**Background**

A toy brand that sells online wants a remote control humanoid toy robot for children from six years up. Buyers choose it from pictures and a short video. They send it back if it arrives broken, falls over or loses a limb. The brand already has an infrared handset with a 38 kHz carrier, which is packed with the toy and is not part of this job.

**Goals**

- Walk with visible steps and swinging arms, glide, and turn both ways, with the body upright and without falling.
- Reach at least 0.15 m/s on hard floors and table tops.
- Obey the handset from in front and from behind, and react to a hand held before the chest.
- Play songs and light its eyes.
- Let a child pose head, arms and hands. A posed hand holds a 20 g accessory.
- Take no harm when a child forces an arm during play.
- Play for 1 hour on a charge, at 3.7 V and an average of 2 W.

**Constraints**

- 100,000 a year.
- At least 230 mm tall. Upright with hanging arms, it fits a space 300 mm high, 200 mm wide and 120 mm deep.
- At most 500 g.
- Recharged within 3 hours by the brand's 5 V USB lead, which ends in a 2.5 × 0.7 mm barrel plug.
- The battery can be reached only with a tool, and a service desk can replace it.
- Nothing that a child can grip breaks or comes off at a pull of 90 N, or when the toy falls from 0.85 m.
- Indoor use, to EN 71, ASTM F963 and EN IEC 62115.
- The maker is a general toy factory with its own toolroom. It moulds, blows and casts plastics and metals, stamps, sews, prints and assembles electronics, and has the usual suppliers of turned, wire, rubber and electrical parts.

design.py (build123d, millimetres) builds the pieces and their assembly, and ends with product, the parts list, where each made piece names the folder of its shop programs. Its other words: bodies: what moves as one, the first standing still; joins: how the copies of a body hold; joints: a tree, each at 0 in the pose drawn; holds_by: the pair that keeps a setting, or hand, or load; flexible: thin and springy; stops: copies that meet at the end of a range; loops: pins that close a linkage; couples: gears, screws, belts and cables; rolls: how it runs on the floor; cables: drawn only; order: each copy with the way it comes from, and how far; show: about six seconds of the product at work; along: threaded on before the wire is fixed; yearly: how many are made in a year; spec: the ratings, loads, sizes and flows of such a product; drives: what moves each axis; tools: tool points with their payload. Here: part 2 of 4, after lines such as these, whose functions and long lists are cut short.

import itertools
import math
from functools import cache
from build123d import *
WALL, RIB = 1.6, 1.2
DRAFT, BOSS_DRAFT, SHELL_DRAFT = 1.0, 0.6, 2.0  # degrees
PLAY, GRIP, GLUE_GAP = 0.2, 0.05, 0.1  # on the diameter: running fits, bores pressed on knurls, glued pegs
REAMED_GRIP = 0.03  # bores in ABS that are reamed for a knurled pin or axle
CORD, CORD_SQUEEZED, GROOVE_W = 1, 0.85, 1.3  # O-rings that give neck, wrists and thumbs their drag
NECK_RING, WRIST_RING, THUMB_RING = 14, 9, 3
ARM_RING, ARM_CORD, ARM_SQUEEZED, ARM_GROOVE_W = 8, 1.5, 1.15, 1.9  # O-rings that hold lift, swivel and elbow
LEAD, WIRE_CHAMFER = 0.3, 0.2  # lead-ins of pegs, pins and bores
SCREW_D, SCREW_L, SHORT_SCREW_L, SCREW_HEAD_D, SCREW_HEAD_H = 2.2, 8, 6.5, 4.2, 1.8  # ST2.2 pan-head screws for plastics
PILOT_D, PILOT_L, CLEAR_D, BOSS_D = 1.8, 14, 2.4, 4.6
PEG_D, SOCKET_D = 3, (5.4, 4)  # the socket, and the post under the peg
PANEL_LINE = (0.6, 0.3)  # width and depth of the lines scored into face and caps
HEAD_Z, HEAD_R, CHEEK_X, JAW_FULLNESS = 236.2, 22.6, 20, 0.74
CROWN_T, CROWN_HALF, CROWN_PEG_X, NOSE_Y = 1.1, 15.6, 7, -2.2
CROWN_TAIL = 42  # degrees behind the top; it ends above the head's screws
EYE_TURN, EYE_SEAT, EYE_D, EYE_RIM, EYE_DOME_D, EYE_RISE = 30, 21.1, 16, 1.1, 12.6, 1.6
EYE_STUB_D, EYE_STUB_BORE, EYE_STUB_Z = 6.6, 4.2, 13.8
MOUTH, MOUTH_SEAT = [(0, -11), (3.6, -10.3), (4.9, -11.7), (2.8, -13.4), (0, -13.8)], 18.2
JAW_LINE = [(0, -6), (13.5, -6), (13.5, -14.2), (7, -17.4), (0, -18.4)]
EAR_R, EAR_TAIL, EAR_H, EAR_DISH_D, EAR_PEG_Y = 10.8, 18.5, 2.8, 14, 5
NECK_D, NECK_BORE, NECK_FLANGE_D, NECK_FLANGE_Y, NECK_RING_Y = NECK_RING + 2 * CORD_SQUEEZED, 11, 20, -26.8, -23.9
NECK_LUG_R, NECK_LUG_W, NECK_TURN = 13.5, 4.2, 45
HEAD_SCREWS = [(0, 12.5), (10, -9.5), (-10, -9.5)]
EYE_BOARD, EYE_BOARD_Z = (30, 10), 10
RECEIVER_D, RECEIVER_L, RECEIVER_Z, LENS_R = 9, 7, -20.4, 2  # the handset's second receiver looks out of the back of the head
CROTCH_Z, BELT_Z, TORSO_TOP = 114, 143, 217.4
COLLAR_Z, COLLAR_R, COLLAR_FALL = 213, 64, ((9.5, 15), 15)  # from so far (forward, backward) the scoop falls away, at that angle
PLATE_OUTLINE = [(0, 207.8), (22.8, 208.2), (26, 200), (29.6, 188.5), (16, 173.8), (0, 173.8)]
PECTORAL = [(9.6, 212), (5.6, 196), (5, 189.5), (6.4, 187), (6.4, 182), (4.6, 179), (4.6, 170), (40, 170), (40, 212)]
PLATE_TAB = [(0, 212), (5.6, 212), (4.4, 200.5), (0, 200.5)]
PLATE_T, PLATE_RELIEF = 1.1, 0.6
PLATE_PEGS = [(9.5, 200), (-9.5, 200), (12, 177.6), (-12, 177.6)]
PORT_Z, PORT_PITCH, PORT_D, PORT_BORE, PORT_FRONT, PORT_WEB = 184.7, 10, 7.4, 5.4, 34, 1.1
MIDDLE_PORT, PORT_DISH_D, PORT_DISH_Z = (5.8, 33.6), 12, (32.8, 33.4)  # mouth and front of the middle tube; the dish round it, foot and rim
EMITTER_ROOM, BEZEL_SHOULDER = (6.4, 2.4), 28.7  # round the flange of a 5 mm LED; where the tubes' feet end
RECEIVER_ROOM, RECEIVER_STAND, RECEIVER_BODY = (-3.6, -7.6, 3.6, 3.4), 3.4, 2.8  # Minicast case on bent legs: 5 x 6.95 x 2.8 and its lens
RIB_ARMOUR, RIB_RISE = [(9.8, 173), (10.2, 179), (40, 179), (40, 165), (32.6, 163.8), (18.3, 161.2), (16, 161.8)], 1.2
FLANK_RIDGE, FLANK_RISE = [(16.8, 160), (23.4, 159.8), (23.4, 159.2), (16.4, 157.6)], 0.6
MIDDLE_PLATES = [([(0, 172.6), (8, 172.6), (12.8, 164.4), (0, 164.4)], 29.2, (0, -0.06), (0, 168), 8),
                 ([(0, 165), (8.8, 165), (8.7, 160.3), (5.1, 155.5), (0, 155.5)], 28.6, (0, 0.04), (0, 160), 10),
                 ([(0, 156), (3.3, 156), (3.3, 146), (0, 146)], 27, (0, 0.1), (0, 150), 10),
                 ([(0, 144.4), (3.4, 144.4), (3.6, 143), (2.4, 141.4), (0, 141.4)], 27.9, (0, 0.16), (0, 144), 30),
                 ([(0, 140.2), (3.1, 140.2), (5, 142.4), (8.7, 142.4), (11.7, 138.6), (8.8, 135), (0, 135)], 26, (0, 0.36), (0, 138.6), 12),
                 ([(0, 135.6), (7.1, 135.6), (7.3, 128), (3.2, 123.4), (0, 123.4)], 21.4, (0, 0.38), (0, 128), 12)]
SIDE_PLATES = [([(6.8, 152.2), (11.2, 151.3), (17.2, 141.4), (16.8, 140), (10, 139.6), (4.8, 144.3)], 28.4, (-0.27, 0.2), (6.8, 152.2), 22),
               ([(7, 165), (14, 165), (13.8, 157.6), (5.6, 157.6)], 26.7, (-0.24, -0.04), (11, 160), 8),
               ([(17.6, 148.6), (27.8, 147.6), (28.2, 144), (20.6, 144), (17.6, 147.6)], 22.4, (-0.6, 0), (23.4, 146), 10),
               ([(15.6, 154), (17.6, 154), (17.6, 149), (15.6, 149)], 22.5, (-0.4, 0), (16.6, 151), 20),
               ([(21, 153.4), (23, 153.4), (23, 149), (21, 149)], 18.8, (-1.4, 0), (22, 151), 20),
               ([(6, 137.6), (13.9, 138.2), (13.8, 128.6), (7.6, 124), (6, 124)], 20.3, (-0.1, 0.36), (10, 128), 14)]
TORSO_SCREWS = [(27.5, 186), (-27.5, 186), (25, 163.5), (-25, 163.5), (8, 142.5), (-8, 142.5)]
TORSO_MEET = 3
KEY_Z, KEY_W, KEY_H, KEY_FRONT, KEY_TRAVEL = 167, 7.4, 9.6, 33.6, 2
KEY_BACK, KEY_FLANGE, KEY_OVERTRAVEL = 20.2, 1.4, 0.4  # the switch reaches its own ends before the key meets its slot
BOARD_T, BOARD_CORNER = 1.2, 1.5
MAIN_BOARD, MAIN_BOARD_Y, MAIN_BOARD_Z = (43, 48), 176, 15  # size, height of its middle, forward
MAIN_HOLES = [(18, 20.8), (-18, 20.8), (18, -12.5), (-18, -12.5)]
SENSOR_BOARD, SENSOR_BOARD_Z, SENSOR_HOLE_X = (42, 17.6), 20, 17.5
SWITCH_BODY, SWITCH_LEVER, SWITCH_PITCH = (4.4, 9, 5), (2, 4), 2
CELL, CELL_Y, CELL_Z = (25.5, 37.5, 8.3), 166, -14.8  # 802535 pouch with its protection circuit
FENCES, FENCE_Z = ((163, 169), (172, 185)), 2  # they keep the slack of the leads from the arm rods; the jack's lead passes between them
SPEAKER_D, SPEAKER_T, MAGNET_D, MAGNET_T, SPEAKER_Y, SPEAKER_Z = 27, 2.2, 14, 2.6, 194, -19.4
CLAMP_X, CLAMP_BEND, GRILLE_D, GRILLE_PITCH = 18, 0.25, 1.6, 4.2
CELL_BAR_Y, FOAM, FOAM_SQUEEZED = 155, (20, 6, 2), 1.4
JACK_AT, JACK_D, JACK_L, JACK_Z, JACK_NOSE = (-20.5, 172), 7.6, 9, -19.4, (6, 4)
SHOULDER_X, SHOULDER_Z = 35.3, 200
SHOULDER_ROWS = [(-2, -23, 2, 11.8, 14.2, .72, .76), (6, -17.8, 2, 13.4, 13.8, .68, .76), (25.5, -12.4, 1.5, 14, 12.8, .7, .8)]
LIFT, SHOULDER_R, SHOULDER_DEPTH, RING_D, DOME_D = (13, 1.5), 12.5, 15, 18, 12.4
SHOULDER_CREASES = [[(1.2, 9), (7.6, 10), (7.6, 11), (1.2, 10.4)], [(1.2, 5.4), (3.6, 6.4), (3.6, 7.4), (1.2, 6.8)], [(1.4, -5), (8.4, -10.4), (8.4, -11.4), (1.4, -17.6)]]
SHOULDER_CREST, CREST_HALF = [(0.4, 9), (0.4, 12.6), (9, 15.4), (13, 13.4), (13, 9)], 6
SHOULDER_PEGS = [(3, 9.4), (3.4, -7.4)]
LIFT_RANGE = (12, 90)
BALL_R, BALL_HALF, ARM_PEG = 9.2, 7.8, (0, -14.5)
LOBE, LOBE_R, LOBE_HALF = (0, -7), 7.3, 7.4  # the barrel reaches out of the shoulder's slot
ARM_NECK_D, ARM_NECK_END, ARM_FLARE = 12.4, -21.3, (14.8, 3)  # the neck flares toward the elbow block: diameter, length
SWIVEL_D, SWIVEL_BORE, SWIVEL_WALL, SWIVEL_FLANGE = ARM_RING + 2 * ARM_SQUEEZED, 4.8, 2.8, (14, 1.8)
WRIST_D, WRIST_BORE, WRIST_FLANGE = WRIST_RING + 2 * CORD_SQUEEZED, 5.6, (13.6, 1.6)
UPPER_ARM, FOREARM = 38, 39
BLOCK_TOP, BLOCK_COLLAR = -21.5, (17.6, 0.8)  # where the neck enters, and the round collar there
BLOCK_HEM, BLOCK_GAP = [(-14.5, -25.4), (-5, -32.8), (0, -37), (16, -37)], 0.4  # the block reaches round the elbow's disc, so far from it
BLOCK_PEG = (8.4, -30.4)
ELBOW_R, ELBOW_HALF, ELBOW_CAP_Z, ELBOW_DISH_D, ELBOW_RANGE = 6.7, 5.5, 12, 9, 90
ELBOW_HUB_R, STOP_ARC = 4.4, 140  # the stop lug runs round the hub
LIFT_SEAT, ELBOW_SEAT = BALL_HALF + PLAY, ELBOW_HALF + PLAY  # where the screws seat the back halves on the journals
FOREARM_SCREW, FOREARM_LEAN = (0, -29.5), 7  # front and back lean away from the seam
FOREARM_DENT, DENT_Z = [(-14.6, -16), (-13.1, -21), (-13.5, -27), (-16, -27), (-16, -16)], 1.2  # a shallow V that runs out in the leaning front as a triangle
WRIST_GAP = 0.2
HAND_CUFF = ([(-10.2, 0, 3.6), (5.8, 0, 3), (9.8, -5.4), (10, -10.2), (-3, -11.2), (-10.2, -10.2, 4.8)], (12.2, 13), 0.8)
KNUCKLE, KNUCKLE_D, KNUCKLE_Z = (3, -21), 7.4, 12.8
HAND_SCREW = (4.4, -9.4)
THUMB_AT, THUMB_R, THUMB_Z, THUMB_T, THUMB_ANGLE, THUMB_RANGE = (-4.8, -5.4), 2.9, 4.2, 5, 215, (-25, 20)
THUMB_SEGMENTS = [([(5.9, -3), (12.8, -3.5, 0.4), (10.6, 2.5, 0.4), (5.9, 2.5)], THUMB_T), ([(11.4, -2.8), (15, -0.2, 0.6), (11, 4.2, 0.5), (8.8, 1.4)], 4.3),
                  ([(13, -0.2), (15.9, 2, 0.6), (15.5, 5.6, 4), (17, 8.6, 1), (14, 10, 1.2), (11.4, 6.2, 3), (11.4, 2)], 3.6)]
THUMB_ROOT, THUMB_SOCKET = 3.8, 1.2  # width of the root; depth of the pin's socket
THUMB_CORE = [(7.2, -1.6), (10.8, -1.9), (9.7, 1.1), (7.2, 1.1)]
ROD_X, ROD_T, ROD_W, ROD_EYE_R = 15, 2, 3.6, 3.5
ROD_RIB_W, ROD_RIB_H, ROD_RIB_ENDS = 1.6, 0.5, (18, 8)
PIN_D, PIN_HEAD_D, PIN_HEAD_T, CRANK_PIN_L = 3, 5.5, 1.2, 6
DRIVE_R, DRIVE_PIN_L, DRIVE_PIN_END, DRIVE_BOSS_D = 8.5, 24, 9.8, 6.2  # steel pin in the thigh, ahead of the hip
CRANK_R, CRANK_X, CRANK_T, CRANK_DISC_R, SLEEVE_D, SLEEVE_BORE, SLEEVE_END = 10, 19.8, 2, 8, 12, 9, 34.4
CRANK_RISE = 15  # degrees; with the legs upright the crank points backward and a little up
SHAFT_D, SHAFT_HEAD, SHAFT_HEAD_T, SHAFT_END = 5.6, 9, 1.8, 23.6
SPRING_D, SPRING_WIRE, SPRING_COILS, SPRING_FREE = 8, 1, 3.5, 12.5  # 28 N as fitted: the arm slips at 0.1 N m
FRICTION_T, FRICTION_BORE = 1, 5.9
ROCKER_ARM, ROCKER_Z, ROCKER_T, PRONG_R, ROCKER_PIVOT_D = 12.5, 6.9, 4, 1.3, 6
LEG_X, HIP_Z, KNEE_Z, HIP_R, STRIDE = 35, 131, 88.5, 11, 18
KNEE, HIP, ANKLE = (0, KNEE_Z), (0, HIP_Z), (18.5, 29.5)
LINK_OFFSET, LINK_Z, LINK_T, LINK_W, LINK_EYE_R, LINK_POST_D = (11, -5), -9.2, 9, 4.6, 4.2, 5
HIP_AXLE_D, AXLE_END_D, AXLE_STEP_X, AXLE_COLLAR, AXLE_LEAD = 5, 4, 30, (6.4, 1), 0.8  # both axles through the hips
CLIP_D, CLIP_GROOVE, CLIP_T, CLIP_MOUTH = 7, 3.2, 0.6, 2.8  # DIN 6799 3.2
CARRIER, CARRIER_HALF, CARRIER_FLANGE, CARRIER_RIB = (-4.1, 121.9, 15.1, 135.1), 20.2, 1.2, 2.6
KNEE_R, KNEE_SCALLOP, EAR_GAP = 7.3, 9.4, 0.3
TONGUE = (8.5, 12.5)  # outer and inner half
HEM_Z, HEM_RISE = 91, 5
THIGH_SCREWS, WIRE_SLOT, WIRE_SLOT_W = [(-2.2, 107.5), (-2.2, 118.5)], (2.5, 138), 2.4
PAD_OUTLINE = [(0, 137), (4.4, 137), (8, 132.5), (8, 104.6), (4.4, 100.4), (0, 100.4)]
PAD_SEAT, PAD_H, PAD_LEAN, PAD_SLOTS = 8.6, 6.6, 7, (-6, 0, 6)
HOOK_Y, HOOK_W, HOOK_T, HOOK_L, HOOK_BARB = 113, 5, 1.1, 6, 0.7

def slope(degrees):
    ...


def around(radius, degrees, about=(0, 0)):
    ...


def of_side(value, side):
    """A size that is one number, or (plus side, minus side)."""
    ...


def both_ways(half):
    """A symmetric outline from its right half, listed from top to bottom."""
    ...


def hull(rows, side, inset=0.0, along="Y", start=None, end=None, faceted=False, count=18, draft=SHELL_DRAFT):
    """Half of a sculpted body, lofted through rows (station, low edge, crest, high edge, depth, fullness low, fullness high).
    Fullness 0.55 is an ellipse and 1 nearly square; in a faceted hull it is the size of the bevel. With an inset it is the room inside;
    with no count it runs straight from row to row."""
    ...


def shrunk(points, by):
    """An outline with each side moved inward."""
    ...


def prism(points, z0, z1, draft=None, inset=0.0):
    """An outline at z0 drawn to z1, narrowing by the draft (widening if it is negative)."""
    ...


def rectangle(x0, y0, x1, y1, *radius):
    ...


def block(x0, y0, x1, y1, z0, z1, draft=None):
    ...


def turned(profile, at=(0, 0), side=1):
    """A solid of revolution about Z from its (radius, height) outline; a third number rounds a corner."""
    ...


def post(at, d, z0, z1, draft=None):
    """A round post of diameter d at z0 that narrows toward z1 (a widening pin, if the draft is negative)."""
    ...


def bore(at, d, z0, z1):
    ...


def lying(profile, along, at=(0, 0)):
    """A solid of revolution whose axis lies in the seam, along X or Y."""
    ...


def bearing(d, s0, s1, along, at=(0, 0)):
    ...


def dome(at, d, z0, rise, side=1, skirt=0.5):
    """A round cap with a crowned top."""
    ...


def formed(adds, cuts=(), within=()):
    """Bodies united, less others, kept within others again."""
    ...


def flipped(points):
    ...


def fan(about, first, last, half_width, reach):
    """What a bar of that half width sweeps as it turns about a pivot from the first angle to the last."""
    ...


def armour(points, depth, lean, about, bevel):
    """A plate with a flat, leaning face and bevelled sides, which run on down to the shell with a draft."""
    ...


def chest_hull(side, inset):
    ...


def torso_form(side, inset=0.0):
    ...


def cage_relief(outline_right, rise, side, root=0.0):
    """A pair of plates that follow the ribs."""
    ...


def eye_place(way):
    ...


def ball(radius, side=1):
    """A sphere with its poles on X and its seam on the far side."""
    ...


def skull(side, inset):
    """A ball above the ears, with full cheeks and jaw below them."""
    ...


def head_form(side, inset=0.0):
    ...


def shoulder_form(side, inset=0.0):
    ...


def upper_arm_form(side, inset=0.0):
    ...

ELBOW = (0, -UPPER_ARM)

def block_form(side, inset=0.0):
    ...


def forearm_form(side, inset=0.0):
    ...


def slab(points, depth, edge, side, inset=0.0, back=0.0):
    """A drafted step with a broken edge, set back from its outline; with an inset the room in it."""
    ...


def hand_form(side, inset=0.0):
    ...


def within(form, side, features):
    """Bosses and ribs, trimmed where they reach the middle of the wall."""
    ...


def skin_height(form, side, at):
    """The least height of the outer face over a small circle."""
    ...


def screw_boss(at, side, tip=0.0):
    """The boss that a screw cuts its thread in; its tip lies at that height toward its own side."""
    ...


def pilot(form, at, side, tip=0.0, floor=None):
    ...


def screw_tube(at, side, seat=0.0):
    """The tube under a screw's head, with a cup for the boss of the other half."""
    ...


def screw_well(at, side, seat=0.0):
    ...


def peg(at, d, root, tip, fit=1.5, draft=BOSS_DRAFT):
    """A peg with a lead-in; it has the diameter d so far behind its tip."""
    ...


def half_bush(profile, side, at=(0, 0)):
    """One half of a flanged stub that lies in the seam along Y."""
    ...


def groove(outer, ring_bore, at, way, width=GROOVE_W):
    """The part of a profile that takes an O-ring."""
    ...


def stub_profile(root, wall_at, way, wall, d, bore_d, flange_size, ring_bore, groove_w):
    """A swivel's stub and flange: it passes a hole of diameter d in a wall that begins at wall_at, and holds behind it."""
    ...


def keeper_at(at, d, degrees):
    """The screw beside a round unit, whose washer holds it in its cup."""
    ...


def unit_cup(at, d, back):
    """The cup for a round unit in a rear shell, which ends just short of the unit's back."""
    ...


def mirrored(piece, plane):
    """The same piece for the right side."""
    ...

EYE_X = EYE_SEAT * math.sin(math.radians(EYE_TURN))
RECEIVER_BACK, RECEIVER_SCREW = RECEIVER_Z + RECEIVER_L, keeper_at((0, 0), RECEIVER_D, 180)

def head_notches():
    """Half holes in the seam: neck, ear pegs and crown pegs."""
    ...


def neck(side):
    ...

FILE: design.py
@cache
def make_front_head():
    eyes = [(way * EYE_X, 0) for way in (1, -1)]
    board_top, face = EYE_BOARD_Z + BOARD_T, both_ways(JAW_LINE)
    jaw_line = formed([prism(face, 5, 24, 0)], [prism(face, 4, 25, 0, PANEL_LINE[0]), block(-20, -EYE_D / 2 - 0.4, 20, 0, 4, 25, 0), skull(1, PANEL_LINE[1])])
    with BuildPart() as part:
        add([head_form(1), neck(1)])
        add([head_form(1, WALL), jaw_line], mode=Mode.SUBTRACT)
        add(within(head_form, 1, [*(screw_boss(at, 1) for at in HEAD_SCREWS), screw_boss((0, 0), 1, board_top), prism(both_ways(MOUTH), MOUTH_SEAT - RIB, 24, -DRAFT, -RIB)]))
        add([*(pilot(head_form, at, 1) for at in HEAD_SCREWS), pilot(head_form, (0, 0), 1, board_top)], mode=Mode.SUBTRACT)
        add([*(bore(at, EYE_STUB_D + GLUE_GAP, 10, 25) for at in eyes), prism(both_ways(MOUTH), MOUTH_SEAT, 24, -DRAFT)], mode=Mode.SUBTRACT)
        add(head_notches(), mode=Mode.SUBTRACT)
    return part.part


@cache
def make_rear_head():
    stop_lug = block(-NECK_LUG_W / 2, NECK_FLANGE_Y, NECK_LUG_W / 2, NECK_FLANGE_Y + 1.2, -NECK_D / 2, -NECK_LUG_R, BOSS_DRAFT)
    seat, lens = -RECEIVER_Z, LENS_R + 0.1
    window = turned([(0, -RECEIVER_BACK), (RECEIVER_D / 2 + 0.12, -RECEIVER_BACK), (RECEIVER_D / 2 + 0.05, seat), (lens, seat), (lens, seat + 0.8), (lens + 3.6, seat + 2.8), (0, seat + 2.8)], side=-1)
    with BuildPart() as part:
        add([head_form(-1), neck(-1), stop_lug])
        add(head_form(-1, WALL), mode=Mode.SUBTRACT)
        add(within(head_form, -1, [*(screw_tube(at, -1) for at in HEAD_SCREWS), unit_cup((0, 0), RECEIVER_D, RECEIVER_BACK), screw_boss(RECEIVER_SCREW, -1, -RECEIVER_BACK)]))
        add([*(screw_well(at, -1) for at in HEAD_SCREWS), window, pilot(head_form, RECEIVER_SCREW, -1, -RECEIVER_BACK)], mode=Mode.SUBTRACT)
        add(head_notches(), mode=Mode.SUBTRACT)
    return part.part


@cache
def make_crown():
    """Drawn with Z up and the brow toward -Y. It is bonded to the front half only; its tail springs up to let the rear half out."""
    inner, upright = HEAD_R + GLUE_GAP, Plane.XZ.location
    brow = both_ways([(0, 30), (CROWN_HALF, 30), (CROWN_HALF, 4), (EYE_X - EYE_D / 2 + 2.4, 0), (0, NOSE_Y)])
    with BuildPart() as part:
        add(ball(inner + CROWN_T))
        add(upright * prism(brow, -30, 30, 0), mode=Mode.INTERSECT)
        add([ball(inner), Rot(-CROWN_TAIL, 0, 0) * block(-20, 0, 20, 30, -30, 30, 0)], mode=Mode.SUBTRACT)
        add([upright * eye_place(way) * bore((0, 0), EYE_D + 0.3, -4, 6) for way in (1, -1)], mode=Mode.SUBTRACT)
        top = math.sqrt((inner + CROWN_T / 2) ** 2 - CROWN_PEG_X ** 2) - 0.1
        add([peg((x, 0), PEG_D, top, top - 3.6) for x in (CROWN_PEG_X, -CROWN_PEG_X)])
    return part.part


@cache
def make_ear_cap():
    """A round cap with a fin toward +X."""
    touch = math.degrees(math.acos(EAR_R / EAR_TAIL))
    with BuildPart() as part:
        add(turned([(0, 0), (EAR_R, 0), (EAR_R - 0.1, EAR_H - 1.2), (EAR_R - 1.5, EAR_H), (EAR_DISH_D / 2 + 0.4, EAR_H), (EAR_DISH_D / 2, EAR_H - 0.7), (0, EAR_H - 0.7)]))
        add(prism([around(EAR_R - 0.6, -touch), (EAR_TAIL, 0, 0.8), around(EAR_R - 0.6, touch)], 0, EAR_H - 1.1, 5))
        add(dome((0, 0), EAR_DISH_D - 1.6, EAR_H - 0.6, 0.6))
        add([peg((0, y), PEG_D, 0.5, -2.6) for y in (EAR_PEG_Y, -EAR_PEG_Y)])
    return part.part


@cache
def make_eye_lens():
    """Drawn as it sits in the left eye; its hollow stub takes the light."""
    bevel = EYE_RIM * slope(EYE_TURN + 4)
    with BuildPart() as part:
        add(eye_place(1) * turned([(0, 0), (EYE_D / 2, 0), (EYE_D / 2 - bevel, EYE_RIM), (0, EYE_RIM)]))
        add(eye_place(1) * dome((0, 0), EYE_DOME_D, EYE_RIM - 0.05, EYE_RISE))
        add(formed([peg((EYE_X, 0), EYE_STUB_D, 24, EYE_STUB_Z, 4)], [post((EYE_X, 0), EYE_STUB_BORE + 0.1, 10, 26), eye_place(1) * bore((0, 0), 30, 0.3, 12)]))
    return part.part


@cache
def make_mouth():
    """The dark smile; it is bonded to the floor of a blind pocket in the face, and follows its curve."""
    with BuildPart() as part:
        add(prism(both_ways(MOUTH), MOUTH_SEAT, 24, BOSS_DRAFT, PLAY))
        add(skull(1, GLUE_GAP), mode=Mode.INTERSECT)
    return part.part


# ---------------------------------------------------------------- torso
PORTS = [(k * PORT_PITCH, PORT_Z) for k in (-1, 0, 1)]
MAIN_SCREWS = [(x, MAIN_BOARD_Y + y) for x, y in MAIN_HOLES]
SENSOR_SCREWS = [(way * SENSOR_HOLE_X, PORT_Z) for way in (1, -1)]
CLAMP_SCREWS = [(way * CLAMP_X, SPEAKER_Y) for way in (1, -1)]
CELL_SCREWS = [(way * CLAMP_X, CELL_BAR_Y) for way in (1, -1)]
CLAMP_Z, CELL_BAR_Z = SPEAKER_Z + SPEAKER_T + MAGNET_T - CLAMP_BEND, CELL_Z + CELL[2] + FOAM_SQUEEZED
WEB_SLOT = rectangle(-PORT_PITCH, PORT_Z - (PORT_WEB + PLAY) / 2, PORT_PITCH, PORT_Z + (PORT_WEB + PLAY) / 2)
KEY_SLOT = rectangle(-KEY_W / 2 - PLAY, KEY_Z - KEY_H / 2 - KEY_TRAVEL - KEY_OVERTRAVEL, KEY_W / 2 + PLAY, KEY_Z + KEY_H / 2 + KEY_OVERTRAVEL)
SLEEVE_RIB_X = CRANK_X + CRANK_T + PLAY
PORT_BACK = SENSOR_BOARD_Z + BOARD_T
JACK_BACK, JACK_SCREW = JACK_Z + JACK_L, keeper_at(JACK_AT, JACK_D, 90)


def torso_notches(side):
    """Half holes in the seam: neck, shoulder sleeves, and the ways for hip carrier, drive pins and motor leads."""
    y0, z0, y1, z1 = CARRIER
    notches = [bearing(NECK_D, COLLAR_Z - 4, COLLAR_Z + 3, "Y")]
    for way in (1, -1):
        across = sorted((way * 9, way * 21))
        notches.append(bearing(SLEEVE_D + PLAY, way * (SLEEVE_RIB_X - 1), way * 36, "X", (0, SHOULDER_Z)))
        notches.append(block(across[0], z0 - 0.1, across[1], z1 + 0.1, -side, side * (0.05 + (-y0 if side > 0 else y1)), 0.5))
        across = sorted((way * 14.6, way * 21))
        notches.append(block(across[0], z1 - 1, across[1], z1 + 5, -side, side * of_side((3.6, 6.6), side)))
        if side > 0:
            half, reach = DRIVE_R * math.sin(math.radians(STRIDE)) + DRIVE_BOSS_D / 2 + 0.4, DRIVE_R + DRIVE_BOSS_D / 2 + 0.3
            window = [(HIP_Z - half - 0.2, -1), (HIP_Z + half + 0.2, -1), (HIP_Z + half, reach, DRIVE_BOSS_D / 2 + 0.6), (HIP_Z - half, reach, DRIVE_BOSS_D / 2 + 0.6)]
            notches.append(Plane.YZ.location * prism(window, *across, 0))
    return notches


def rib(x0, y0, x1, y1, tip, side):
    """A rib that grows from the wall to its tip, at that height toward its own side."""
    return block(x0, y0, x1, y1, side * tip, side * (tip + 34), -0.5)


def torso_ribs(side):
    spans = [sorted((way * SLEEVE_RIB_X, way * (SLEEVE_RIB_X + RIB))) for way in (1, -1)]
    ribs = [rib(a, SHOULDER_Z - 8.6, b, TORSO_TOP + 2, 0, side) for a, b in spans]
    if side < 0:
        slot = CARRIER_FLANGE + 0.25
        stop = NECK_LUG_R * math.sin(math.radians(NECK_TURN)) + NECK_LUG_W / 2 * math.cos(math.radians(NECK_TURN)) + 0.05
        for way in (1, -1):
            a, b = sorted((way * slot, way * (slot + RIB)))
            ribs.append(rib(a, CARRIER[1] + 1, b, CARRIER[3] - 1, CARRIER[2] + 0.25, side))
            a, b = sorted((way * stop, way * (stop + RIB)))
            ribs.append(rib(a, HEAD_Z + NECK_FLANGE_Y - 0.2, b, TORSO_TOP, 5, side))
    return ribs


@cache
def make_torso_front():
    side_plates = [*SIDE_PLATES, *((flipped(points), depth, (-lean[0], lean[1]), (-about[0], about[1]), bevel) for points, depth, lean, about, bevel in SIDE_PLATES)]
    bosses = [*((at, TORSO_MEET) for at in TORSO_SCREWS), *((at, MAIN_BOARD_Z) for at in MAIN_SCREWS), *((at, SENSOR_BOARD_Z + BOARD_T) for at in SENSOR_SCREWS)]
    key_frame = prism(shrunk(KEY_SLOT, -RIB), KEY_BACK + KEY_FLANGE + PLAY, 40, -DRAFT)
    with BuildPart() as part:
        add(torso_form(1))
        add([*cage_relief(RIB_ARMOUR, RIB_RISE, 1), *cage_relief(FLANK_RIDGE, FLANK_RISE, 1, 21)])
        add([armour(both_ways(points), *face) for points, *face in MIDDLE_PLATES])
        add([armour(*plate) for plate in side_plates])
        add(torso_form(1, WALL), mode=Mode.SUBTRACT)
        add(within(torso_form, 1, [*(screw_boss(at, 1, tip) for at, tip in bosses), *torso_ribs(1), key_frame]))
        add([pilot(torso_form, at, 1, tip) for at, tip in bosses], mode=Mode.SUBTRACT)
        add([prism(KEY_SLOT, 18, 40, BOSS_DRAFT, -0.05), prism(WEB_SLOT, 26, 40, 0), *(bore(at, PORT_D + GLUE_GAP, 26, 40) for at in PORTS), *(bore(at, PEG_D + GLUE_GAP, 24, 40) for at in PLATE_PEGS)], mode=Mode.SUBTRACT)
        add(torso_notches(1), mode=Mode.SUBTRACT)
    return part.part


def grille():
    rings = [(0, 1), (1, 6), (2, 12)]
    return [around(ring * GRILLE_PITCH, 360 * k / count, (0, SPEAKER_Y)) for ring, count in rings for k in range(count)]


@cache
def make_torso_back():
    r = SPEAKER_D / 2
    speaker_seat = turned([(r + 0.1, -SPEAKER_Z - 1.6), (r + 0.1 + RIB, -SPEAKER_Z - 1.6), (r + 0.3 + RIB, 28), (r - 1.4, 28), (r - 1.2, -SPEAKER_Z), (r + 0.05, -SPEAKER_Z)], (0, SPEAKER_Y), -1)
    w, h = CELL[0] / 2 + 0.3, CELL[1] / 2 + 0.3
    sides, top = ((w, w + RIB), (-w - RIB, -w)), CELL_Y + h
    cell_walls = [rib(a, CELL_Y - 12, b, top + RIB, -CELL_Z - 5, -1) for a, b in sides]
    fences = [rib(a + 0.05, y0, b - 0.15, y1, -FENCE_Z, -1) for a, b in sides for y0, y1 in FENCES]
    cell_beds = [rib(x - RIB / 2, CELL_Y - h + 2, x + RIB / 2, CELL_Y + 12, -CELL_Z, -1) for x in (-7, 0, 7)]
    cell_stops = [rib(a, y0, b, y1, -CELL_Z - 5, -1) for x0, x1, y0, y1 in ((11.4, w + 0.5, top, top + RIB), (5.6, 10.4, CELL_Y - h - 2, CELL_Y - h)) for a, b in ((x0, x1), (-x1, -x0))]
    bosses = [*((at, -CLAMP_Z) for at in CLAMP_SCREWS), *((at, -CELL_BAR_Z) for at in CELL_SCREWS), (JACK_SCREW, -JACK_BACK)]
    jack_seat = [post(JACK_AT, JACK_D + GLUE_GAP, JACK_Z + JACK_NOSE[1], JACK_BACK, -BOSS_DRAFT), bore(JACK_AT, JACK_NOSE[0] + GLUE_GAP, -30, JACK_BACK)]
    with BuildPart() as part:
        add(torso_form(-1))
        add(cage_relief(RIB_ARMOUR, RIB_RISE, -1))
        add(torso_form(-1, WALL), mode=Mode.SUBTRACT)
        add(within(torso_form, -1, [*(screw_tube(at, -1, -TORSO_MEET) for at in TORSO_SCREWS), *(screw_boss(at, -1, tip) for at, tip in bosses)]))
        add(within(torso_form, -1, [*torso_ribs(-1), speaker_seat, *cell_walls, *fences, *cell_stops, *cell_beds, unit_cup(JACK_AT, JACK_D, JACK_BACK)]))
        add([*(screw_well(at, -1, -TORSO_MEET) for at in TORSO_SCREWS), *(pilot(torso_form, at, -1, tip) for at, tip in bosses)], mode=Mode.SUBTRACT)
        add([*jack_seat, *(bore(at, GRILLE_D, -30, SPEAKER_Z) for at in grille())], mode=Mode.SUBTRACT)
        add(torso_notches(-1), mode=Mode.SUBTRACT)
    return part.part


@cache
def make_chest_plate():
    face, dish, (foot, rim) = GLUE_GAP + PLATE_T, PORT_DISH_D / 2, PORT_DISH_Z
    with BuildPart() as part:
        add(chest_hull(1, -face))
        add([formed([chest_hull(1, -face - PLATE_RELIEF)], [], [prism(points, 2, 40, 0)]) for points in (PECTORAL, flipped(PECTORAL), both_ways(PLATE_TAB))])
        add(prism(both_ways(PLATE_OUTLINE), 4, 42, 0), mode=Mode.INTERSECT)
        add(turned([(0, foot - 1), (dish + 0.3, foot - 1), (dish, rim), (dish - 0.5, rim), (PORT_D / 2, foot + 0.1), (0, foot + 0.1)], PORTS[1]))
        add(chest_hull(1, -GLUE_GAP), mode=Mode.SUBTRACT)
        for at in PLATE_PEGS:
            seat = skin_height(torso_form, 1, at)
            add(formed([peg(at, PEG_D, 40, seat - 3, 2.6)], [], [chest_hull(1, -face / 2)]))
        add([prism(WEB_SLOT, 26, 40, 0), *(bore(at, PORT_D + PLAY, 26, 40) for at in PORTS)], mode=Mode.SUBTRACT)
    return part.part


RECEIVER_OUTLINE = [(x, PORT_Z + y, 1) for x, y in rectangle(*RECEIVER_ROOM)]


def bezel_rooms():
    """One room for each emitter and one for the receiver, open only to the board and to its own port."""
    foot, r, step = EMITTER_ROOM[0] / 2, PORT_BORE / 2, PORT_BACK + EMITTER_ROOM[1]
    emitter = [(0, PORT_BACK - 0.1), (foot, PORT_BACK - 0.1), (foot - 0.05, step), (r + 0.1, step + 1), (r, PORT_FRONT + 0.1), (0, PORT_FRONT + 0.1)]
    return [*(turned(emitter, at) for at in PORTS[::2]), prism(RECEIVER_OUTLINE, PORT_BACK - 0.1, PORT_BACK + RECEIVER_STAND + RECEIVER_BODY + 0.1, BOSS_DRAFT)]

@cache
def make_port_bezel():
    """Three black tubes that stand on the sensor board and keep the emitters' light from the receiver, whose lens lies just behind a flared mouth."""
    mouth, front = MIDDLE_PORT
    with BuildPart() as part:
        add([*(post(at, EMITTER_ROOM[0] + 2, PORT_BACK, BEZEL_SHOULDER - 1.5) for at in PORTS[::2]), prism(RECEIVER_OUTLINE, PORT_BACK, BEZEL_SHOULDER, BOSS_DRAFT, -1.1)])
        add([peg(at, PORT_D, PORT_BACK + 1, PORT_FRONT if at[0] else front, 3.8) for at in PORTS])
        add(prism(shrunk(WEB_SLOT, PLAY / 2 - 0.05), PORT_BACK, front - 0.4, 0.5))
        add(bezel_rooms(), mode=Mode.SUBTRACT)
        add(turned([(0, BEZEL_SHOULDER - 2), (LENS_R + 0.3, BEZEL_SHOULDER - 2), (LENS_R + 0.3, BEZEL_SHOULDER), (mouth / 2, front + 0.1), (0, front + 0.1)], PORTS[1]), mode=Mode.SUBTRACT)
    return part.part


@cache
def make_power_key():
    w, h, root = KEY_W / 2, KEY_H / 2, KEY_BACK + KEY_FLANGE
    with BuildPart() as part:
        add(block(-w - 1.4, -h - 1 - KEY_TRAVEL, w + 1.4, h + 1.4, KEY_BACK, root))
        add(prism(rectangle(-w, -h, w, h, 0.8), root, KEY_FRONT - 1.4, 0.5))
        add(prism(rectangle(-w + 0.4, h - 4.2, w - 0.4, h - 0.6, 0.5), KEY_FRONT - 1.4, KEY_FRONT, 18))  # thumb ridge
        lever = SWITCH_LEVER[0] / 2 + 0.1
        add([block(-w + 1.3, a, w - 1.3, b, KEY_BACK - 0.1, KEY_BACK + deep, 0.5) for a, b, deep in ((-lever, lever, 9.7), (lever + RIB, h - RIB, 8), (RIB - h, -lever - RIB, 8))], mode=Mode.SUBTRACT)
    return part.part


@cache
def make_clamp_bar():
    """A strap on two screws: one is bent over the speaker's magnet, the other presses a foam pad on the cell."""
    with BuildPart() as part:
        with BuildSketch():
            SlotCenterToCenter(2 * CLAMP_X, 6.4)
        extrude(amount=WALL)
        with Locations((CLAMP_X, 0), (-CLAMP_X, 0)):
            Hole(CLEAR_D / 2)
    return part.part


# ---------------------------------------------------------------- hip carrier, rocker and arm drive
LINK_TOP, LINK_FOOT = ((at[0] + LINK_OFFSET[0], at[1] + LINK_OFFSET[1]) for at in (HIP, KNEE))
ROD_L = math.dist((-DRIVE_R, HIP_Z), around(CRANK_R, CRANK_RISE, (0, SHOULDER_Z)))
SPRING_SEAT = SLEEVE_END - WALL
SPRING_L = SPRING_SEAT - SHAFT_END
CRANK_PIN_X = ROD_X - PLAY  # under its head
ROCKER_END = ROCKER_Z + ROCKER_T + PLAY  # under the washer that keeps the rocker on
CLIP_X = LEG_X + PAD_SEAT + 0.1
CLIP_SEAT = (CLIP_X, CLIP_X + CLIP_T + 0.05)
HIP_AXLE_END, LINK_AXLE_END = CLIP_X + CLIP_T + 1.6, LEG_X + LINK_Z + LINK_T
ROCKER_PILOT_L = SHORT_SCREW_L


def rocker_pilot(beyond):
    r, floor, mouth = PILOT_D / 2, ROCKER_PILOT_L - ROCKER_END, -ROCKER_END - beyond
    return lying([(0, floor), (r - ROCKER_PILOT_L * slope(BOSS_DRAFT), floor), (r, -ROCKER_END), (r, mouth), (0, mouth)], "X", (0, HIP_Z))


@cache
def make_hip_carrier(cored=False):
    """A block across the pelvis with both axles and the rocker's pivot; its flange stands between ribs of the back.
    The axles' holes leave the mould tapered and are reamed straight."""
    y0, z0, y1, z1 = CARRIER
    keep = HIP_AXLE_D / 2 + WALL
    cores = [rectangle(keep + 1.7, LINK_TOP[1] + keep, y1 - WALL, z1 - WALL, 0.8), rectangle(y0 + WALL, z0 + WALL, LINK_TOP[0] - keep, HIP_Z - keep, 0.8)]
    r, mouth, pivot = (HIP_AXLE_D - REAMED_GRIP) / 2, CARRIER_HALF - AXLE_COLLAR[1], ROCKER_PIVOT_D / 2
    inner, outer = (r - 0.4, r - 0.2) if cored else (r, r)
    hole = [(0, 0), (inner, 0), (outer, mouth - LEAD - r + outer), (r + LEAD, mouth), ((AXLE_COLLAR[0] + GLUE_GAP) / 2, mouth), ((AXLE_COLLAR[0] + PLAY) / 2, CARRIER_HALF), (0, CARRIER_HALF)]
    with BuildPart() as part:
        for side in (1, -1):
            add(prism(rectangle(y0, z0, y1, z1, 1.5), side * CARRIER_HALF, 0, -0.5))
        add(block(y1 - 1, z0 + 2, y1 + CARRIER_RIB, z1 - 2, -CARRIER_FLANGE, CARRIER_FLANGE, 0))
        add(lying([(0, y0 + 0.5), (pivot + 0.9, y0 + 0.5), (pivot + 0.9, PLAY + 0.05 - ROCKER_Z), (pivot, PLAY - ROCKER_Z), (pivot, LEAD - ROCKER_END), (pivot - LEAD, -ROCKER_END), (0, -ROCKER_END)], "X", (0, HIP_Z)))
        for side in (1, -1):
            add([prism(core, side * (CARRIER_HALF + 1), side * WALL / 2, 0.6) for core in cores], mode=Mode.SUBTRACT)
            add([turned(hole, at, side) for at in (HIP, LINK_TOP)], mode=Mode.SUBTRACT)
        add(rocker_pilot(1), mode=Mode.SUBTRACT)
    return part.part


def axle_profile(end):
    """An axle of the hips from tip to tip; end runs from the shank out to the tip. The collar stops it in the carrier."""
    r, collar, seat = HIP_AXLE_D / 2, AXLE_COLLAR[0] / 2, CARRIER_HALF - AXLE_COLLAR[1]
    return [*((x, -z) for x, z in reversed(end)), (r, seat), (collar, seat), (collar, CARRIER_HALF - 0.2), (collar - 0.2, CARRIER_HALF), (r, CARRIER_HALF), *end]


def hip_axle_end(grooved):
    r = AXLE_END_D / 2
    clip_seat = groove(r, CLIP_GROOVE, sum(CLIP_SEAT) / 2, 1, CLIP_SEAT[1] - CLIP_SEAT[0])
    return [(HIP_AXLE_D / 2, AXLE_STEP_X), (r, AXLE_STEP_X + 1.2), *clip_seat * grooved, (r, HIP_AXLE_END - 0.5), (r - 0.5, HIP_AXLE_END), (0, HIP_AXLE_END)]


LINK_AXLE_TIP = [(HIP_AXLE_D / 2, LINK_AXLE_END - AXLE_LEAD), (HIP_AXLE_D / 2 - AXLE_LEAD, LINK_AXLE_END), (0, LINK_AXLE_END)]


@cache
def make_hip_axle():
    """One shaft through both thighs, knurled in the middle of the carrier; an E-clip under each pad keeps the leg on."""
    with BuildPart() as part:
        add(turned(axle_profile(hip_axle_end(True))))
    return part.part


@cache
def make_link_axle():
    """It carries both links, and ends the stride in the slots of the thighs."""
    with BuildPart() as part:
        add(turned(axle_profile(LINK_AXLE_TIP)))
    return part.part


@cache
def make_rocker():
    """A see-saw whose forks take the drive pins of both thighs; the round prongs lead them in from the side."""
    tip = PIN_D / 2 + PRONG_R + 0.15
    fork = [(0, 4.4), (5.4, 4.2), (7, tip + 2.8), (10, tip + 2.8), (ROCKER_ARM, tip + 1.2), (ROCKER_ARM, tip - 0.6), (9.2, tip - 0.4), (8.6, 1.4)]
    right = fork + [(x, -y) for x, y in reversed(fork)]
    with BuildPart() as part:
        add(prism(both_ways(right), 0, ROCKER_T, 0.5))
        add([post((x, y), 2 * PRONG_R, 0, ROCKER_T, 0.5) for x in (ROCKER_ARM, -ROCKER_ARM) for y in (tip, -tip)])
        add(post((0, 0), ROCKER_PIVOT_D + 4, 0, ROCKER_T, 0.5))
        Hole((ROCKER_PIVOT_D + PLAY) / 2)
    return part.part


@cache
def make_arm_rod():
    """Its ribs keep it from buckling while the clutch slips."""
    with BuildPart() as part:
        with BuildSketch():
            with Locations((ROD_L / 2, 0)):
                Rectangle(ROD_L, ROD_W)
            with Locations((0, 0), (ROD_L, 0)):
                Circle(ROD_EYE_R)
                Circle((PIN_D + PLAY) / 2, mode=Mode.SUBTRACT)
        extrude(amount=ROD_T)
        add(block(ROD_RIB_ENDS[0], -ROD_RIB_W / 2, ROD_L - ROD_RIB_ENDS[1], ROD_RIB_W / 2, -ROD_RIB_H, ROD_T + ROD_RIB_H, 0))
    return part.part


@cache
def make_shoulder_crank():
    """A sleeve that turns in the torso's side; the clutch spring lies in it, and the crank pin bottoms in its arm. Z runs outward from the robot's middle."""
    pin, disc, face, r = (CRANK_R, 0), CRANK_X + CRANK_T, ROD_X + ROD_T + 0.1, (PIN_D - GRIP) / 2
    pin_hole = turned([(0, face), (r + LEAD, face), (r, face + LEAD), (r, CRANK_PIN_X + CRANK_PIN_L), (0, CRANK_PIN_X + CRANK_PIN_L)], pin)
    with BuildPart() as part:
        with BuildSketch(Plane.XY.offset(CRANK_X)):
            Circle(CRANK_DISC_R)
            with Locations((CRANK_R / 2, 0)):
                SlotCenterToCenter(CRANK_R, 7.2)
        extrude(amount=CRANK_T)
        add(post((0, 0), SLEEVE_D, disc, SLEEVE_END, 0.5))
        add(post(pin, 6.6, CRANK_X, face, DRAFT))
        add([post((0, 0), SLEEVE_BORE, CRANK_X - 1, SPRING_SEAT), bore((0, 0), SHAFT_D + PLAY, SPRING_SEAT - 1, SLEEVE_END + 1), pin_hole], mode=Mode.SUBTRACT)
    return part.part


SHAFT_HEAD_X = SHOULDER_X + WALL + 0.05


@cache
def make_shoulder_shaft():
    with BuildPart() as part:
        with BuildSketch(Plane.XY.offset(SHAFT_HEAD_X)):
            RectangleRounded(SHAFT_HEAD, SHAFT_HEAD, 0.6)
        extrude(amount=SHAFT_HEAD_T)
        add(post((0, 0), SHAFT_D, SHAFT_HEAD_X, SHAFT_END, 0.5))
        add(post((0, 0), PILOT_D, SHAFT_END - 0.1, SHAFT_END + 9), mode=Mode.SUBTRACT)
    return part.part


def ring(outer, inner, height):
    with BuildPart() as part:
        with BuildSketch():
            Circle(outer / 2)
            Circle(inner / 2, mode=Mode.SUBTRACT)
        extrude(amount=height)
    return part.part


@cache
def make_clutch_spring():
    return ring(SPRING_D, SPRING_D - 2 * SPRING_WIRE, SPRING_L)


@cache
def make_friction_washer():
    return ring(SLEEVE_D, FRICTION_BORE, FRICTION_T)


# ---------------------------------------------------------------- arms: front halves are side +1, screws enter from the back
def journal(at, root, tip):
    """A boss on which a limb turns, screwed to the other cheek."""
    r = BOSS_D / 2
    return turned([(0, tip), (r - LEAD, tip), (r, tip + LEAD), (r + (root - tip) * slope(0.5), root), (0, root)], at)


def shoulder_notches(side):
    """The slot that the upper arm lifts in, whose ends stop the neck and the lobe; and the half hole of the shaft."""
    low, high = (angle - 90 for angle in LIFT_RANGE)
    slots = [fan(LIFT, low, high - 10, ARM_NECK_D / 2 + 0.03, 20), fan(LIFT, low + 20, high, LOBE_R - 0.05, 20)]
    return [*(prism(slot, 0, side * (BALL_HALF + 0.4), 0.5) for slot in slots), bearing(SHAFT_D + 0.05, -1, WALL + 0.5, "X")]


def shoulder_half(side):
    """An O-ring on the back half presses the upper arm against the cheek of the front half."""
    cheek = turned([(3.6, BALL_HALF), (5.4, BALL_HALF), (5.6, SHOULDER_DEPTH - 1), (3.4, SHOULDER_DEPTH - 1)], LIFT, side)
    dish = turned([(0, SHOULDER_DEPTH - 0.6), (DOME_D / 2 + 0.5, SHOULDER_DEPTH - 0.6), (DOME_D / 2 + 1.1, SHOULDER_DEPTH + 0.1), (0, SHOULDER_DEPTH + 0.1)], LIFT, side)
    proud = hull(SHOULDER_ROWS, side, -0.5, "X", end=(SHOULDER_R, 0.4), count=16)
    with BuildPart() as part:
        add(prism(SHOULDER_CREST, 0, CREST_HALF * side, 8))
        add([shoulder_form(side), *(formed([proud], [], [prism(crease, 3 * side, 18 * side, 0)]) for crease in SHOULDER_CREASES)])
        add([shoulder_form(side, WALL), dish], mode=Mode.SUBTRACT)
        add(shoulder_notches(side), mode=Mode.SUBTRACT)
        add(within(shoulder_form, side, [*(post(at, of_side(SOCKET_D, side), 0, 20 * side, -0.5) for at in SHOULDER_PEGS), rib(1, SHAFT_HEAD / 2 + 0.15, 3.4, 8, 0, side)]))
        if side > 0:
            add([cheek, journal(LIFT, SHOULDER_DEPTH - 1, -LIFT_SEAT), dome(LIFT, DOME_D, SHOULDER_DEPTH - 0.5, 1.3)])
            add([post(LIFT, PILOT_D, -LIFT_SEAT - 0.1, PILOT_L - LIFT_SEAT), *(post(at, PEG_D, -1, 9) for at in SHOULDER_PEGS)], mode=Mode.SUBTRACT)
        else:
            r, seat = ARM_RING / 2, BALL_HALF + ARM_SQUEEZED
            ring_seat = turned([(0, LIFT_SEAT), (r - 0.1, LIFT_SEAT), (r, seat), (r + 1.7, seat), (r + 1.8, SHOULDER_DEPTH - 1), (0, SHOULDER_DEPTH - 1)], LIFT, -1)
            add([ring_seat, *(peg(at, PEG_D, -1, 3) for at in SHOULDER_PEGS)])
            add(screw_well(LIFT, -1, LIFT_SEAT), mode=Mode.SUBTRACT)
    return part.part


@cache
def make_left_shoulder_front():
    return shoulder_half(1)


@cache
def make_left_shoulder_back():
    return shoulder_half(-1)


def upper_arm_notches():
    return [bearing(SWIVEL_BORE, ARM_NECK_END - 7, ARM_NECK_END + 2, "Y")]


def upper_arm_half(side):
    stub = stub_profile(ARM_NECK_END + 0.5, BLOCK_TOP, -1, SWIVEL_WALL, SWIVEL_D, SWIVEL_BORE, SWIVEL_FLANGE, ARM_RING, ARM_GROOVE_W)
    with BuildPart() as part:
        add([upper_arm_form(side), half_bush(stub, side)])
        add([upper_arm_form(side, WALL), *upper_arm_notches()], mode=Mode.SUBTRACT)
        add([post((0, 0), 8, 0, side * (BALL_HALF - 1), -DRAFT), *within(upper_arm_form, side, [post(ARM_PEG, of_side(SOCKET_D, side), 0, side * 9, -DRAFT)])])
        add(post((0, 0), BOSS_D + PLAY + of_side((0.4, 0.15), side), -0.1 * side, 10 * side), mode=Mode.SUBTRACT)
        if side > 0:
            add(post(ARM_PEG, PEG_D + GLUE_GAP + 0.05, -1, 4.6), mode=Mode.SUBTRACT)
        else:
            add(peg(ARM_PEG, PEG_D, -1, 3))
    return part.part


@cache
def make_upper_arm_front():
    return upper_arm_half(1)


@cache
def make_upper_arm_back():
    return upper_arm_half(-1)


TONGUE_ROOT = ELBOW[1] + ELBOW_R + BLOCK_GAP + 1


def block_notches(side):
    """The swivel's half hole, and the pocket that cores the tongue."""
    return [bearing(SWIVEL_D, BLOCK_TOP - SWIVEL_WALL - 1, BLOCK_TOP + 1, "Y"), block(-3.4, ELBOW[1] + 6.4, 3.4, TONGUE_ROOT + WALL, -side, side * (ELBOW_HALF - WALL))]


def wedge(about, first, last):
    """A sector from the first angle to the last, reaching past the elbow's rim."""
    return [about, *(around(2 * ELBOW_R, first + (last - first) * k / 5, about) for k in range(6))]


STOP_END = (ELBOW_RANGE + STOP_ARC) / 2 - 90


def elbow_block_half(side):
    """The swivelling end of the upper arm; a peg and the elbow's journal locate its bonded halves. The forearm's stop lug runs in a step of the front tongue; an O-ring lies in the back one."""
    top, collar, rise = BLOCK_TOP, BLOCK_COLLAR[0] / 2, BLOCK_COLLAR[1]
    step = prism(wedge(ELBOW, STOP_END - STOP_ARC - ELBOW_RANGE, STOP_END), 0, ELBOW_HALF + 1, -BOSS_DRAFT, 0.05)
    inner, floor = (ARM_RING + ARM_CORD - ARM_GROOVE_W) / 2, ELBOW_SEAT - ARM_SQUEEZED
    ring_groove = turned([(inner, floor), (inner + ARM_GROOVE_W, floor), (inner + ARM_GROOVE_W, ELBOW_SEAT), (inner, ELBOW_SEAT)], ELBOW, -1)
    with BuildPart() as part:
        add([post(ELBOW, 2 * ELBOW_R, 0, side * ELBOW_HALF), block(1.4 - ELBOW_R, ELBOW[1], ELBOW_R - 1.4, TONGUE_ROOT, 0, side * ELBOW_HALF, BOSS_DRAFT)])
        add(block(0, BLOCK_HEM[-1][1] + 0.3, ELBOW_R + BLOCK_GAP + 0.6, TONGUE_ROOT - 0.4, 0, side * ELBOW_HALF, BOSS_DRAFT))
        if side > 0:
            add(step, mode=Mode.SUBTRACT)
            add(post(ELBOW, 2 * ELBOW_HUB_R, 0, ELBOW_HALF))
        else:
            add(ring_groove, mode=Mode.SUBTRACT)
        add([block_form(side), half_bush([(0, top + 0.15), (collar - 0.5, top - 0.15), (collar + 0.3, top - rise - 0.4), (0, top - rise - 0.4)], side)])
        add(block_form(side, WALL), mode=Mode.SUBTRACT)
        add(within(block_form, side, [rib(-7.5, top - SWIVEL_WALL, 7.5, top - 1.2, 0, side)]))
        add(block_notches(side), mode=Mode.SUBTRACT)
        add(post(ELBOW, BOSS_D + PLAY + 0.05, -0.1 * side, 7 * side, -BOSS_DRAFT), mode=Mode.SUBTRACT)
        add(within(block_form, side, [post(BLOCK_PEG, of_side(SOCKET_D, side), 0, side * 12, -BOSS_DRAFT)]))
        if side > 0:
            add(post(BLOCK_PEG, PEG_D + GLUE_GAP + 0.05, -1, 8), mode=Mode.SUBTRACT)
        else:
            add(peg(BLOCK_PEG, PEG_D, -1, 3))
    return part.part


@cache
def make_left_elbow_block_front():
    return elbow_block_half(1)


@cache
def make_left_elbow_block_back():
    return elbow_block_half(-1)


def forearm_notches(side):
    gap = ELBOW_R + 0.4
    return [block(-20, -gap, gap, 10, -side, side * (of_side((ELBOW_HALF, ELBOW_SEAT), side) + 0.3)), bearing(WRIST_D, -FOREARM - 1, 2.5 - FOREARM, "Y")]


def forearm_half(side):
    r, top, dish, face = ELBOW_R, ELBOW_CAP_Z, ELBOW_DISH_D / 2, of_side((ELBOW_HALF, ELBOW_SEAT), side)
    track = turned([(ELBOW_HUB_R + PLAY + 0.05, 0.3), (r - 0.15, 0.3), (r - 0.05, ELBOW_HALF + 1), (ELBOW_HUB_R + PLAY - 0.05, ELBOW_HALF + 1)])
    cheek = turned([(0, face), (r, face), (r - 0.1, top - 0.7), (r - 0.8, top), (dish + 0.3, top), (dish, top - 0.9), (0, top - 0.9)], side=side)
    with BuildPart() as part:
        add(forearm_form(side))
        add([forearm_form(side, WALL), *forearm_notches(side)], mode=Mode.SUBTRACT)
        add(cheek)
        add(turned([(0, top - 0.9), (dish, top - 0.9), (dish + 0.4, top + 1), (0, top + 1)], side=side), mode=Mode.SUBTRACT)
        if side > 0:
            add(prism(FOREARM_DENT, DENT_Z, 14, -BOSS_DRAFT), mode=Mode.SUBTRACT)
            add(turned([(2.5, ELBOW_HALF - 1), (4.4, ELBOW_HALF - 1), (4.3, top - 2.6), (2.6, top - 2.6)]), mode=Mode.SUBTRACT)
            add([journal((0, 0), top - 2, -ELBOW_SEAT), formed([track], [], [prism(wedge((0, 0), STOP_END - STOP_ARC, STOP_END), ELBOW_HALF + 1, 0, BOSS_DRAFT)])])
            add(within(forearm_form, 1, [screw_boss(FOREARM_SCREW, 1)]))
            add([post((0, 0), PILOT_D, -ELBOW_SEAT - 0.1, PILOT_L - ELBOW_SEAT), pilot(forearm_form, FOREARM_SCREW, 1)], mode=Mode.SUBTRACT)
        else:
            add(within(forearm_form, -1, [screw_tube(FOREARM_SCREW, -1)]))
            add([screw_well((0, 0), -1, ELBOW_SEAT), screw_well(FOREARM_SCREW, -1)], mode=Mode.SUBTRACT)
    return part.part


@cache
def make_left_forearm_front():
    return forearm_half(1)


@cache
def make_left_forearm_back():
    return forearm_half(-1)


THUMB_SWEEP = fan(THUMB_AT, THUMB_ANGLE + THUMB_RANGE[0], THUMB_ANGLE + THUMB_RANGE[1], THUMB_ROOT / 2 + 0.1, 8)


def hand_notches(side):
    return [bearing(WRIST_BORE, -2.5, 5, "Y"), *[prism(THUMB_SWEEP, 0, THUMB_Z + THUMB_T + 0.1, 0.5)] * (side > 0)]


def thumb_sill():
    """A tongue of the back half closes the thumb's slot below the thumb."""
    top, heel = THUMB_Z - 0.4, HAND_CUFF[0]
    return formed([prism(heel, -0.5, top, DRAFT, 0.1)], [prism(heel, -1, top + 1, 0, WALL - 0.1)], [prism(THUMB_SWEEP, -0.5, top, DRAFT, 0.1)])


def hand_half(side):
    """Palm and finger block in one; the thumb turns on a pin that bridges both halves, and an O-ring presses it against the front one."""
    stub, pin_end = stub_profile(-0.6, WRIST_GAP, 1, WALL, WRIST_D, WRIST_BORE, WRIST_FLANGE, WRIST_RING, GROOVE_W), THUMB_Z + THUMB_T + THUMB_SOCKET
    with BuildPart() as part:
        add([hand_form(side), half_bush(stub, side)])
        if side > 0:
            r = KNUCKLE_D / 2
            add([turned([(0, 0), (r + 0.2, 0), (r, KNUCKLE_Z - 0.4), (r - 0.4, KNUCKLE_Z), (0, KNUCKLE_Z)], KNUCKLE), dome(KNUCKLE, KNUCKLE_D - 1.6, KNUCKLE_Z + 0.1, 0.9)])
        add([hand_form(side, WALL), *hand_notches(side)], mode=Mode.SUBTRACT)
        if side > 0:
            add(within(hand_form, 1, [screw_boss(HAND_SCREW, 1), post(THUMB_AT, 5.2, THUMB_Z + THUMB_T, 16, -DRAFT)]))
            add([pilot(hand_form, HAND_SCREW, 1), post(THUMB_AT, THUMB_RING, THUMB_Z + THUMB_T - 0.1, pin_end + 0.1)], mode=Mode.SUBTRACT)
        else:
            add(within(hand_form, -1, [screw_tube(HAND_SCREW, -1), post(THUMB_AT, THUMB_RING + 1.8, THUMB_Z - CORD_SQUEEZED, -16, -0.5)]))
            add([peg(THUMB_AT, THUMB_RING, THUMB_Z - 1.5, pin_end, THUMB_T + THUMB_SOCKET), thumb_sill()])
            add(screw_well(HAND_SCREW, -1), mode=Mode.SUBTRACT)
    return part.part


@cache
def make_left_hand_front():
    return hand_half(1)


@cache
def make_left_hand_back():
    return hand_half(-1)


@cache
def make_left_thumb():
    with BuildPart() as part:
        add([post((0, 0), 2 * THUMB_R - 0.2, 0, THUMB_T, 0.6), block(0, -THUMB_ROOT / 2, 7, THUMB_ROOT / 2, 0, THUMB_T - 0.4, 0.5)])
        add([slab(points, thickness, 0.3, 1) for points, thickness in THUMB_SEGMENTS])
        add([post((0, 0), THUMB_RING + PLAY, 0, THUMB_T + 1), prism(THUMB_CORE, -0.1, THUMB_T - 2)], mode=Mode.SUBTRACT)
    return part.part


def make_right_shoulder_front():
    return mirrored(make_left_shoulder_front(), Plane.YZ)


def make_right_shoulder_back():
    return mirrored(make_left_shoulder_back(), Plane.YZ)


def make_right_elbow_block_front():
    return mirrored(make_left_elbow_block_front(), Plane.YZ)


def make_right_elbow_block_back():
    return mirrored(make_left_elbow_block_back(), Plane.YZ)


def make_right_forearm_front():
    return mirrored(make_left_forearm_front(), Plane.YZ)


def make_right_forearm_back():
    return mirrored(make_left_forearm_back(), Plane.YZ)


def make_right_hand_front():
    return mirrored(make_left_hand_front(), Plane.YZ)


def make_right_hand_back():
    return mirrored(make_left_hand_back(), Plane.YZ)


def make_right_thumb():
    return mirrored(make_left_thumb(), Plane.YZ)


# ---------------------------------------------------------------- legs: outer halves are side +1
DRIVE_PIN, DRIVE_PIN_SEAT = (-DRIVE_R, HIP_Z), DRIVE_PIN_END + DRIVE_PIN_L - LEG_X
DRIVE_COLLAR_END = ROD_X + ROD_T + PLAY - LEG_X
HOOK_X = PAD_OUTLINE[2][0]
LINK_R, LINK_ANGLE = math.hypot(*LINK_OFFSET), math.degrees(math.atan2(LINK_OFFSET[1], LINK_OFFSET[0]))
LINK_ROOM = LINK_Z - PLAY  # the inner faces that the link runs against


def journal_d(z):
    """The knee's journal narrows toward the inner ear."""
    return BOSS_D + 2 * (z + TONGUE[1] + EAR_GAP) * slope(0.5)


def stride_slot():
    """The link axle passes the thigh's inner wall here, and meets one end of the slot at either end of the stride."""
    r = HIP_AXLE_D / 2 + 0.05
    corner = lambda way, out: (*around(out, LINK_ANGLE + way * STRIDE, around(r, LINK_ANGLE + way * (STRIDE + 90), HIP)), 2)
    return [corner(-1, LINK_R - r - 0.3), corner(-1, LINK_R + r + 0.3), (*around(LINK_R + r + 1.1, LINK_ANGLE, HIP), 8), corner(1, LINK_R + r + 0.3), corner(1, LINK_R - r - 0.3)]


def thigh_notches(side):
    """The inner half is open to the link and the motor's lead at the knee. The lead's slot under the belt is open to the seam, so that it is laid in with its plug."""
    if side > 0:
        return []
    (x, y), half = WIRE_SLOT, WIRE_SLOT_W / 2
    return [block(-3.4, KNEE_Z - 10, LINK_R + LINK_W / 2 + 0.5, HEM_Z + 6, 1, LINK_ROOM - 0.4), block(x - half, y - half, x + half, y + 8, -22, 1, -0.5)]


def at_hooks(x0, x1, half_width):
    """Rectangles at both hooks of the pad."""
    return [(a, HOOK_Y - half_width, b, HOOK_Y + half_width) for a, b in ((x0, x1), (-x1, -x0))]
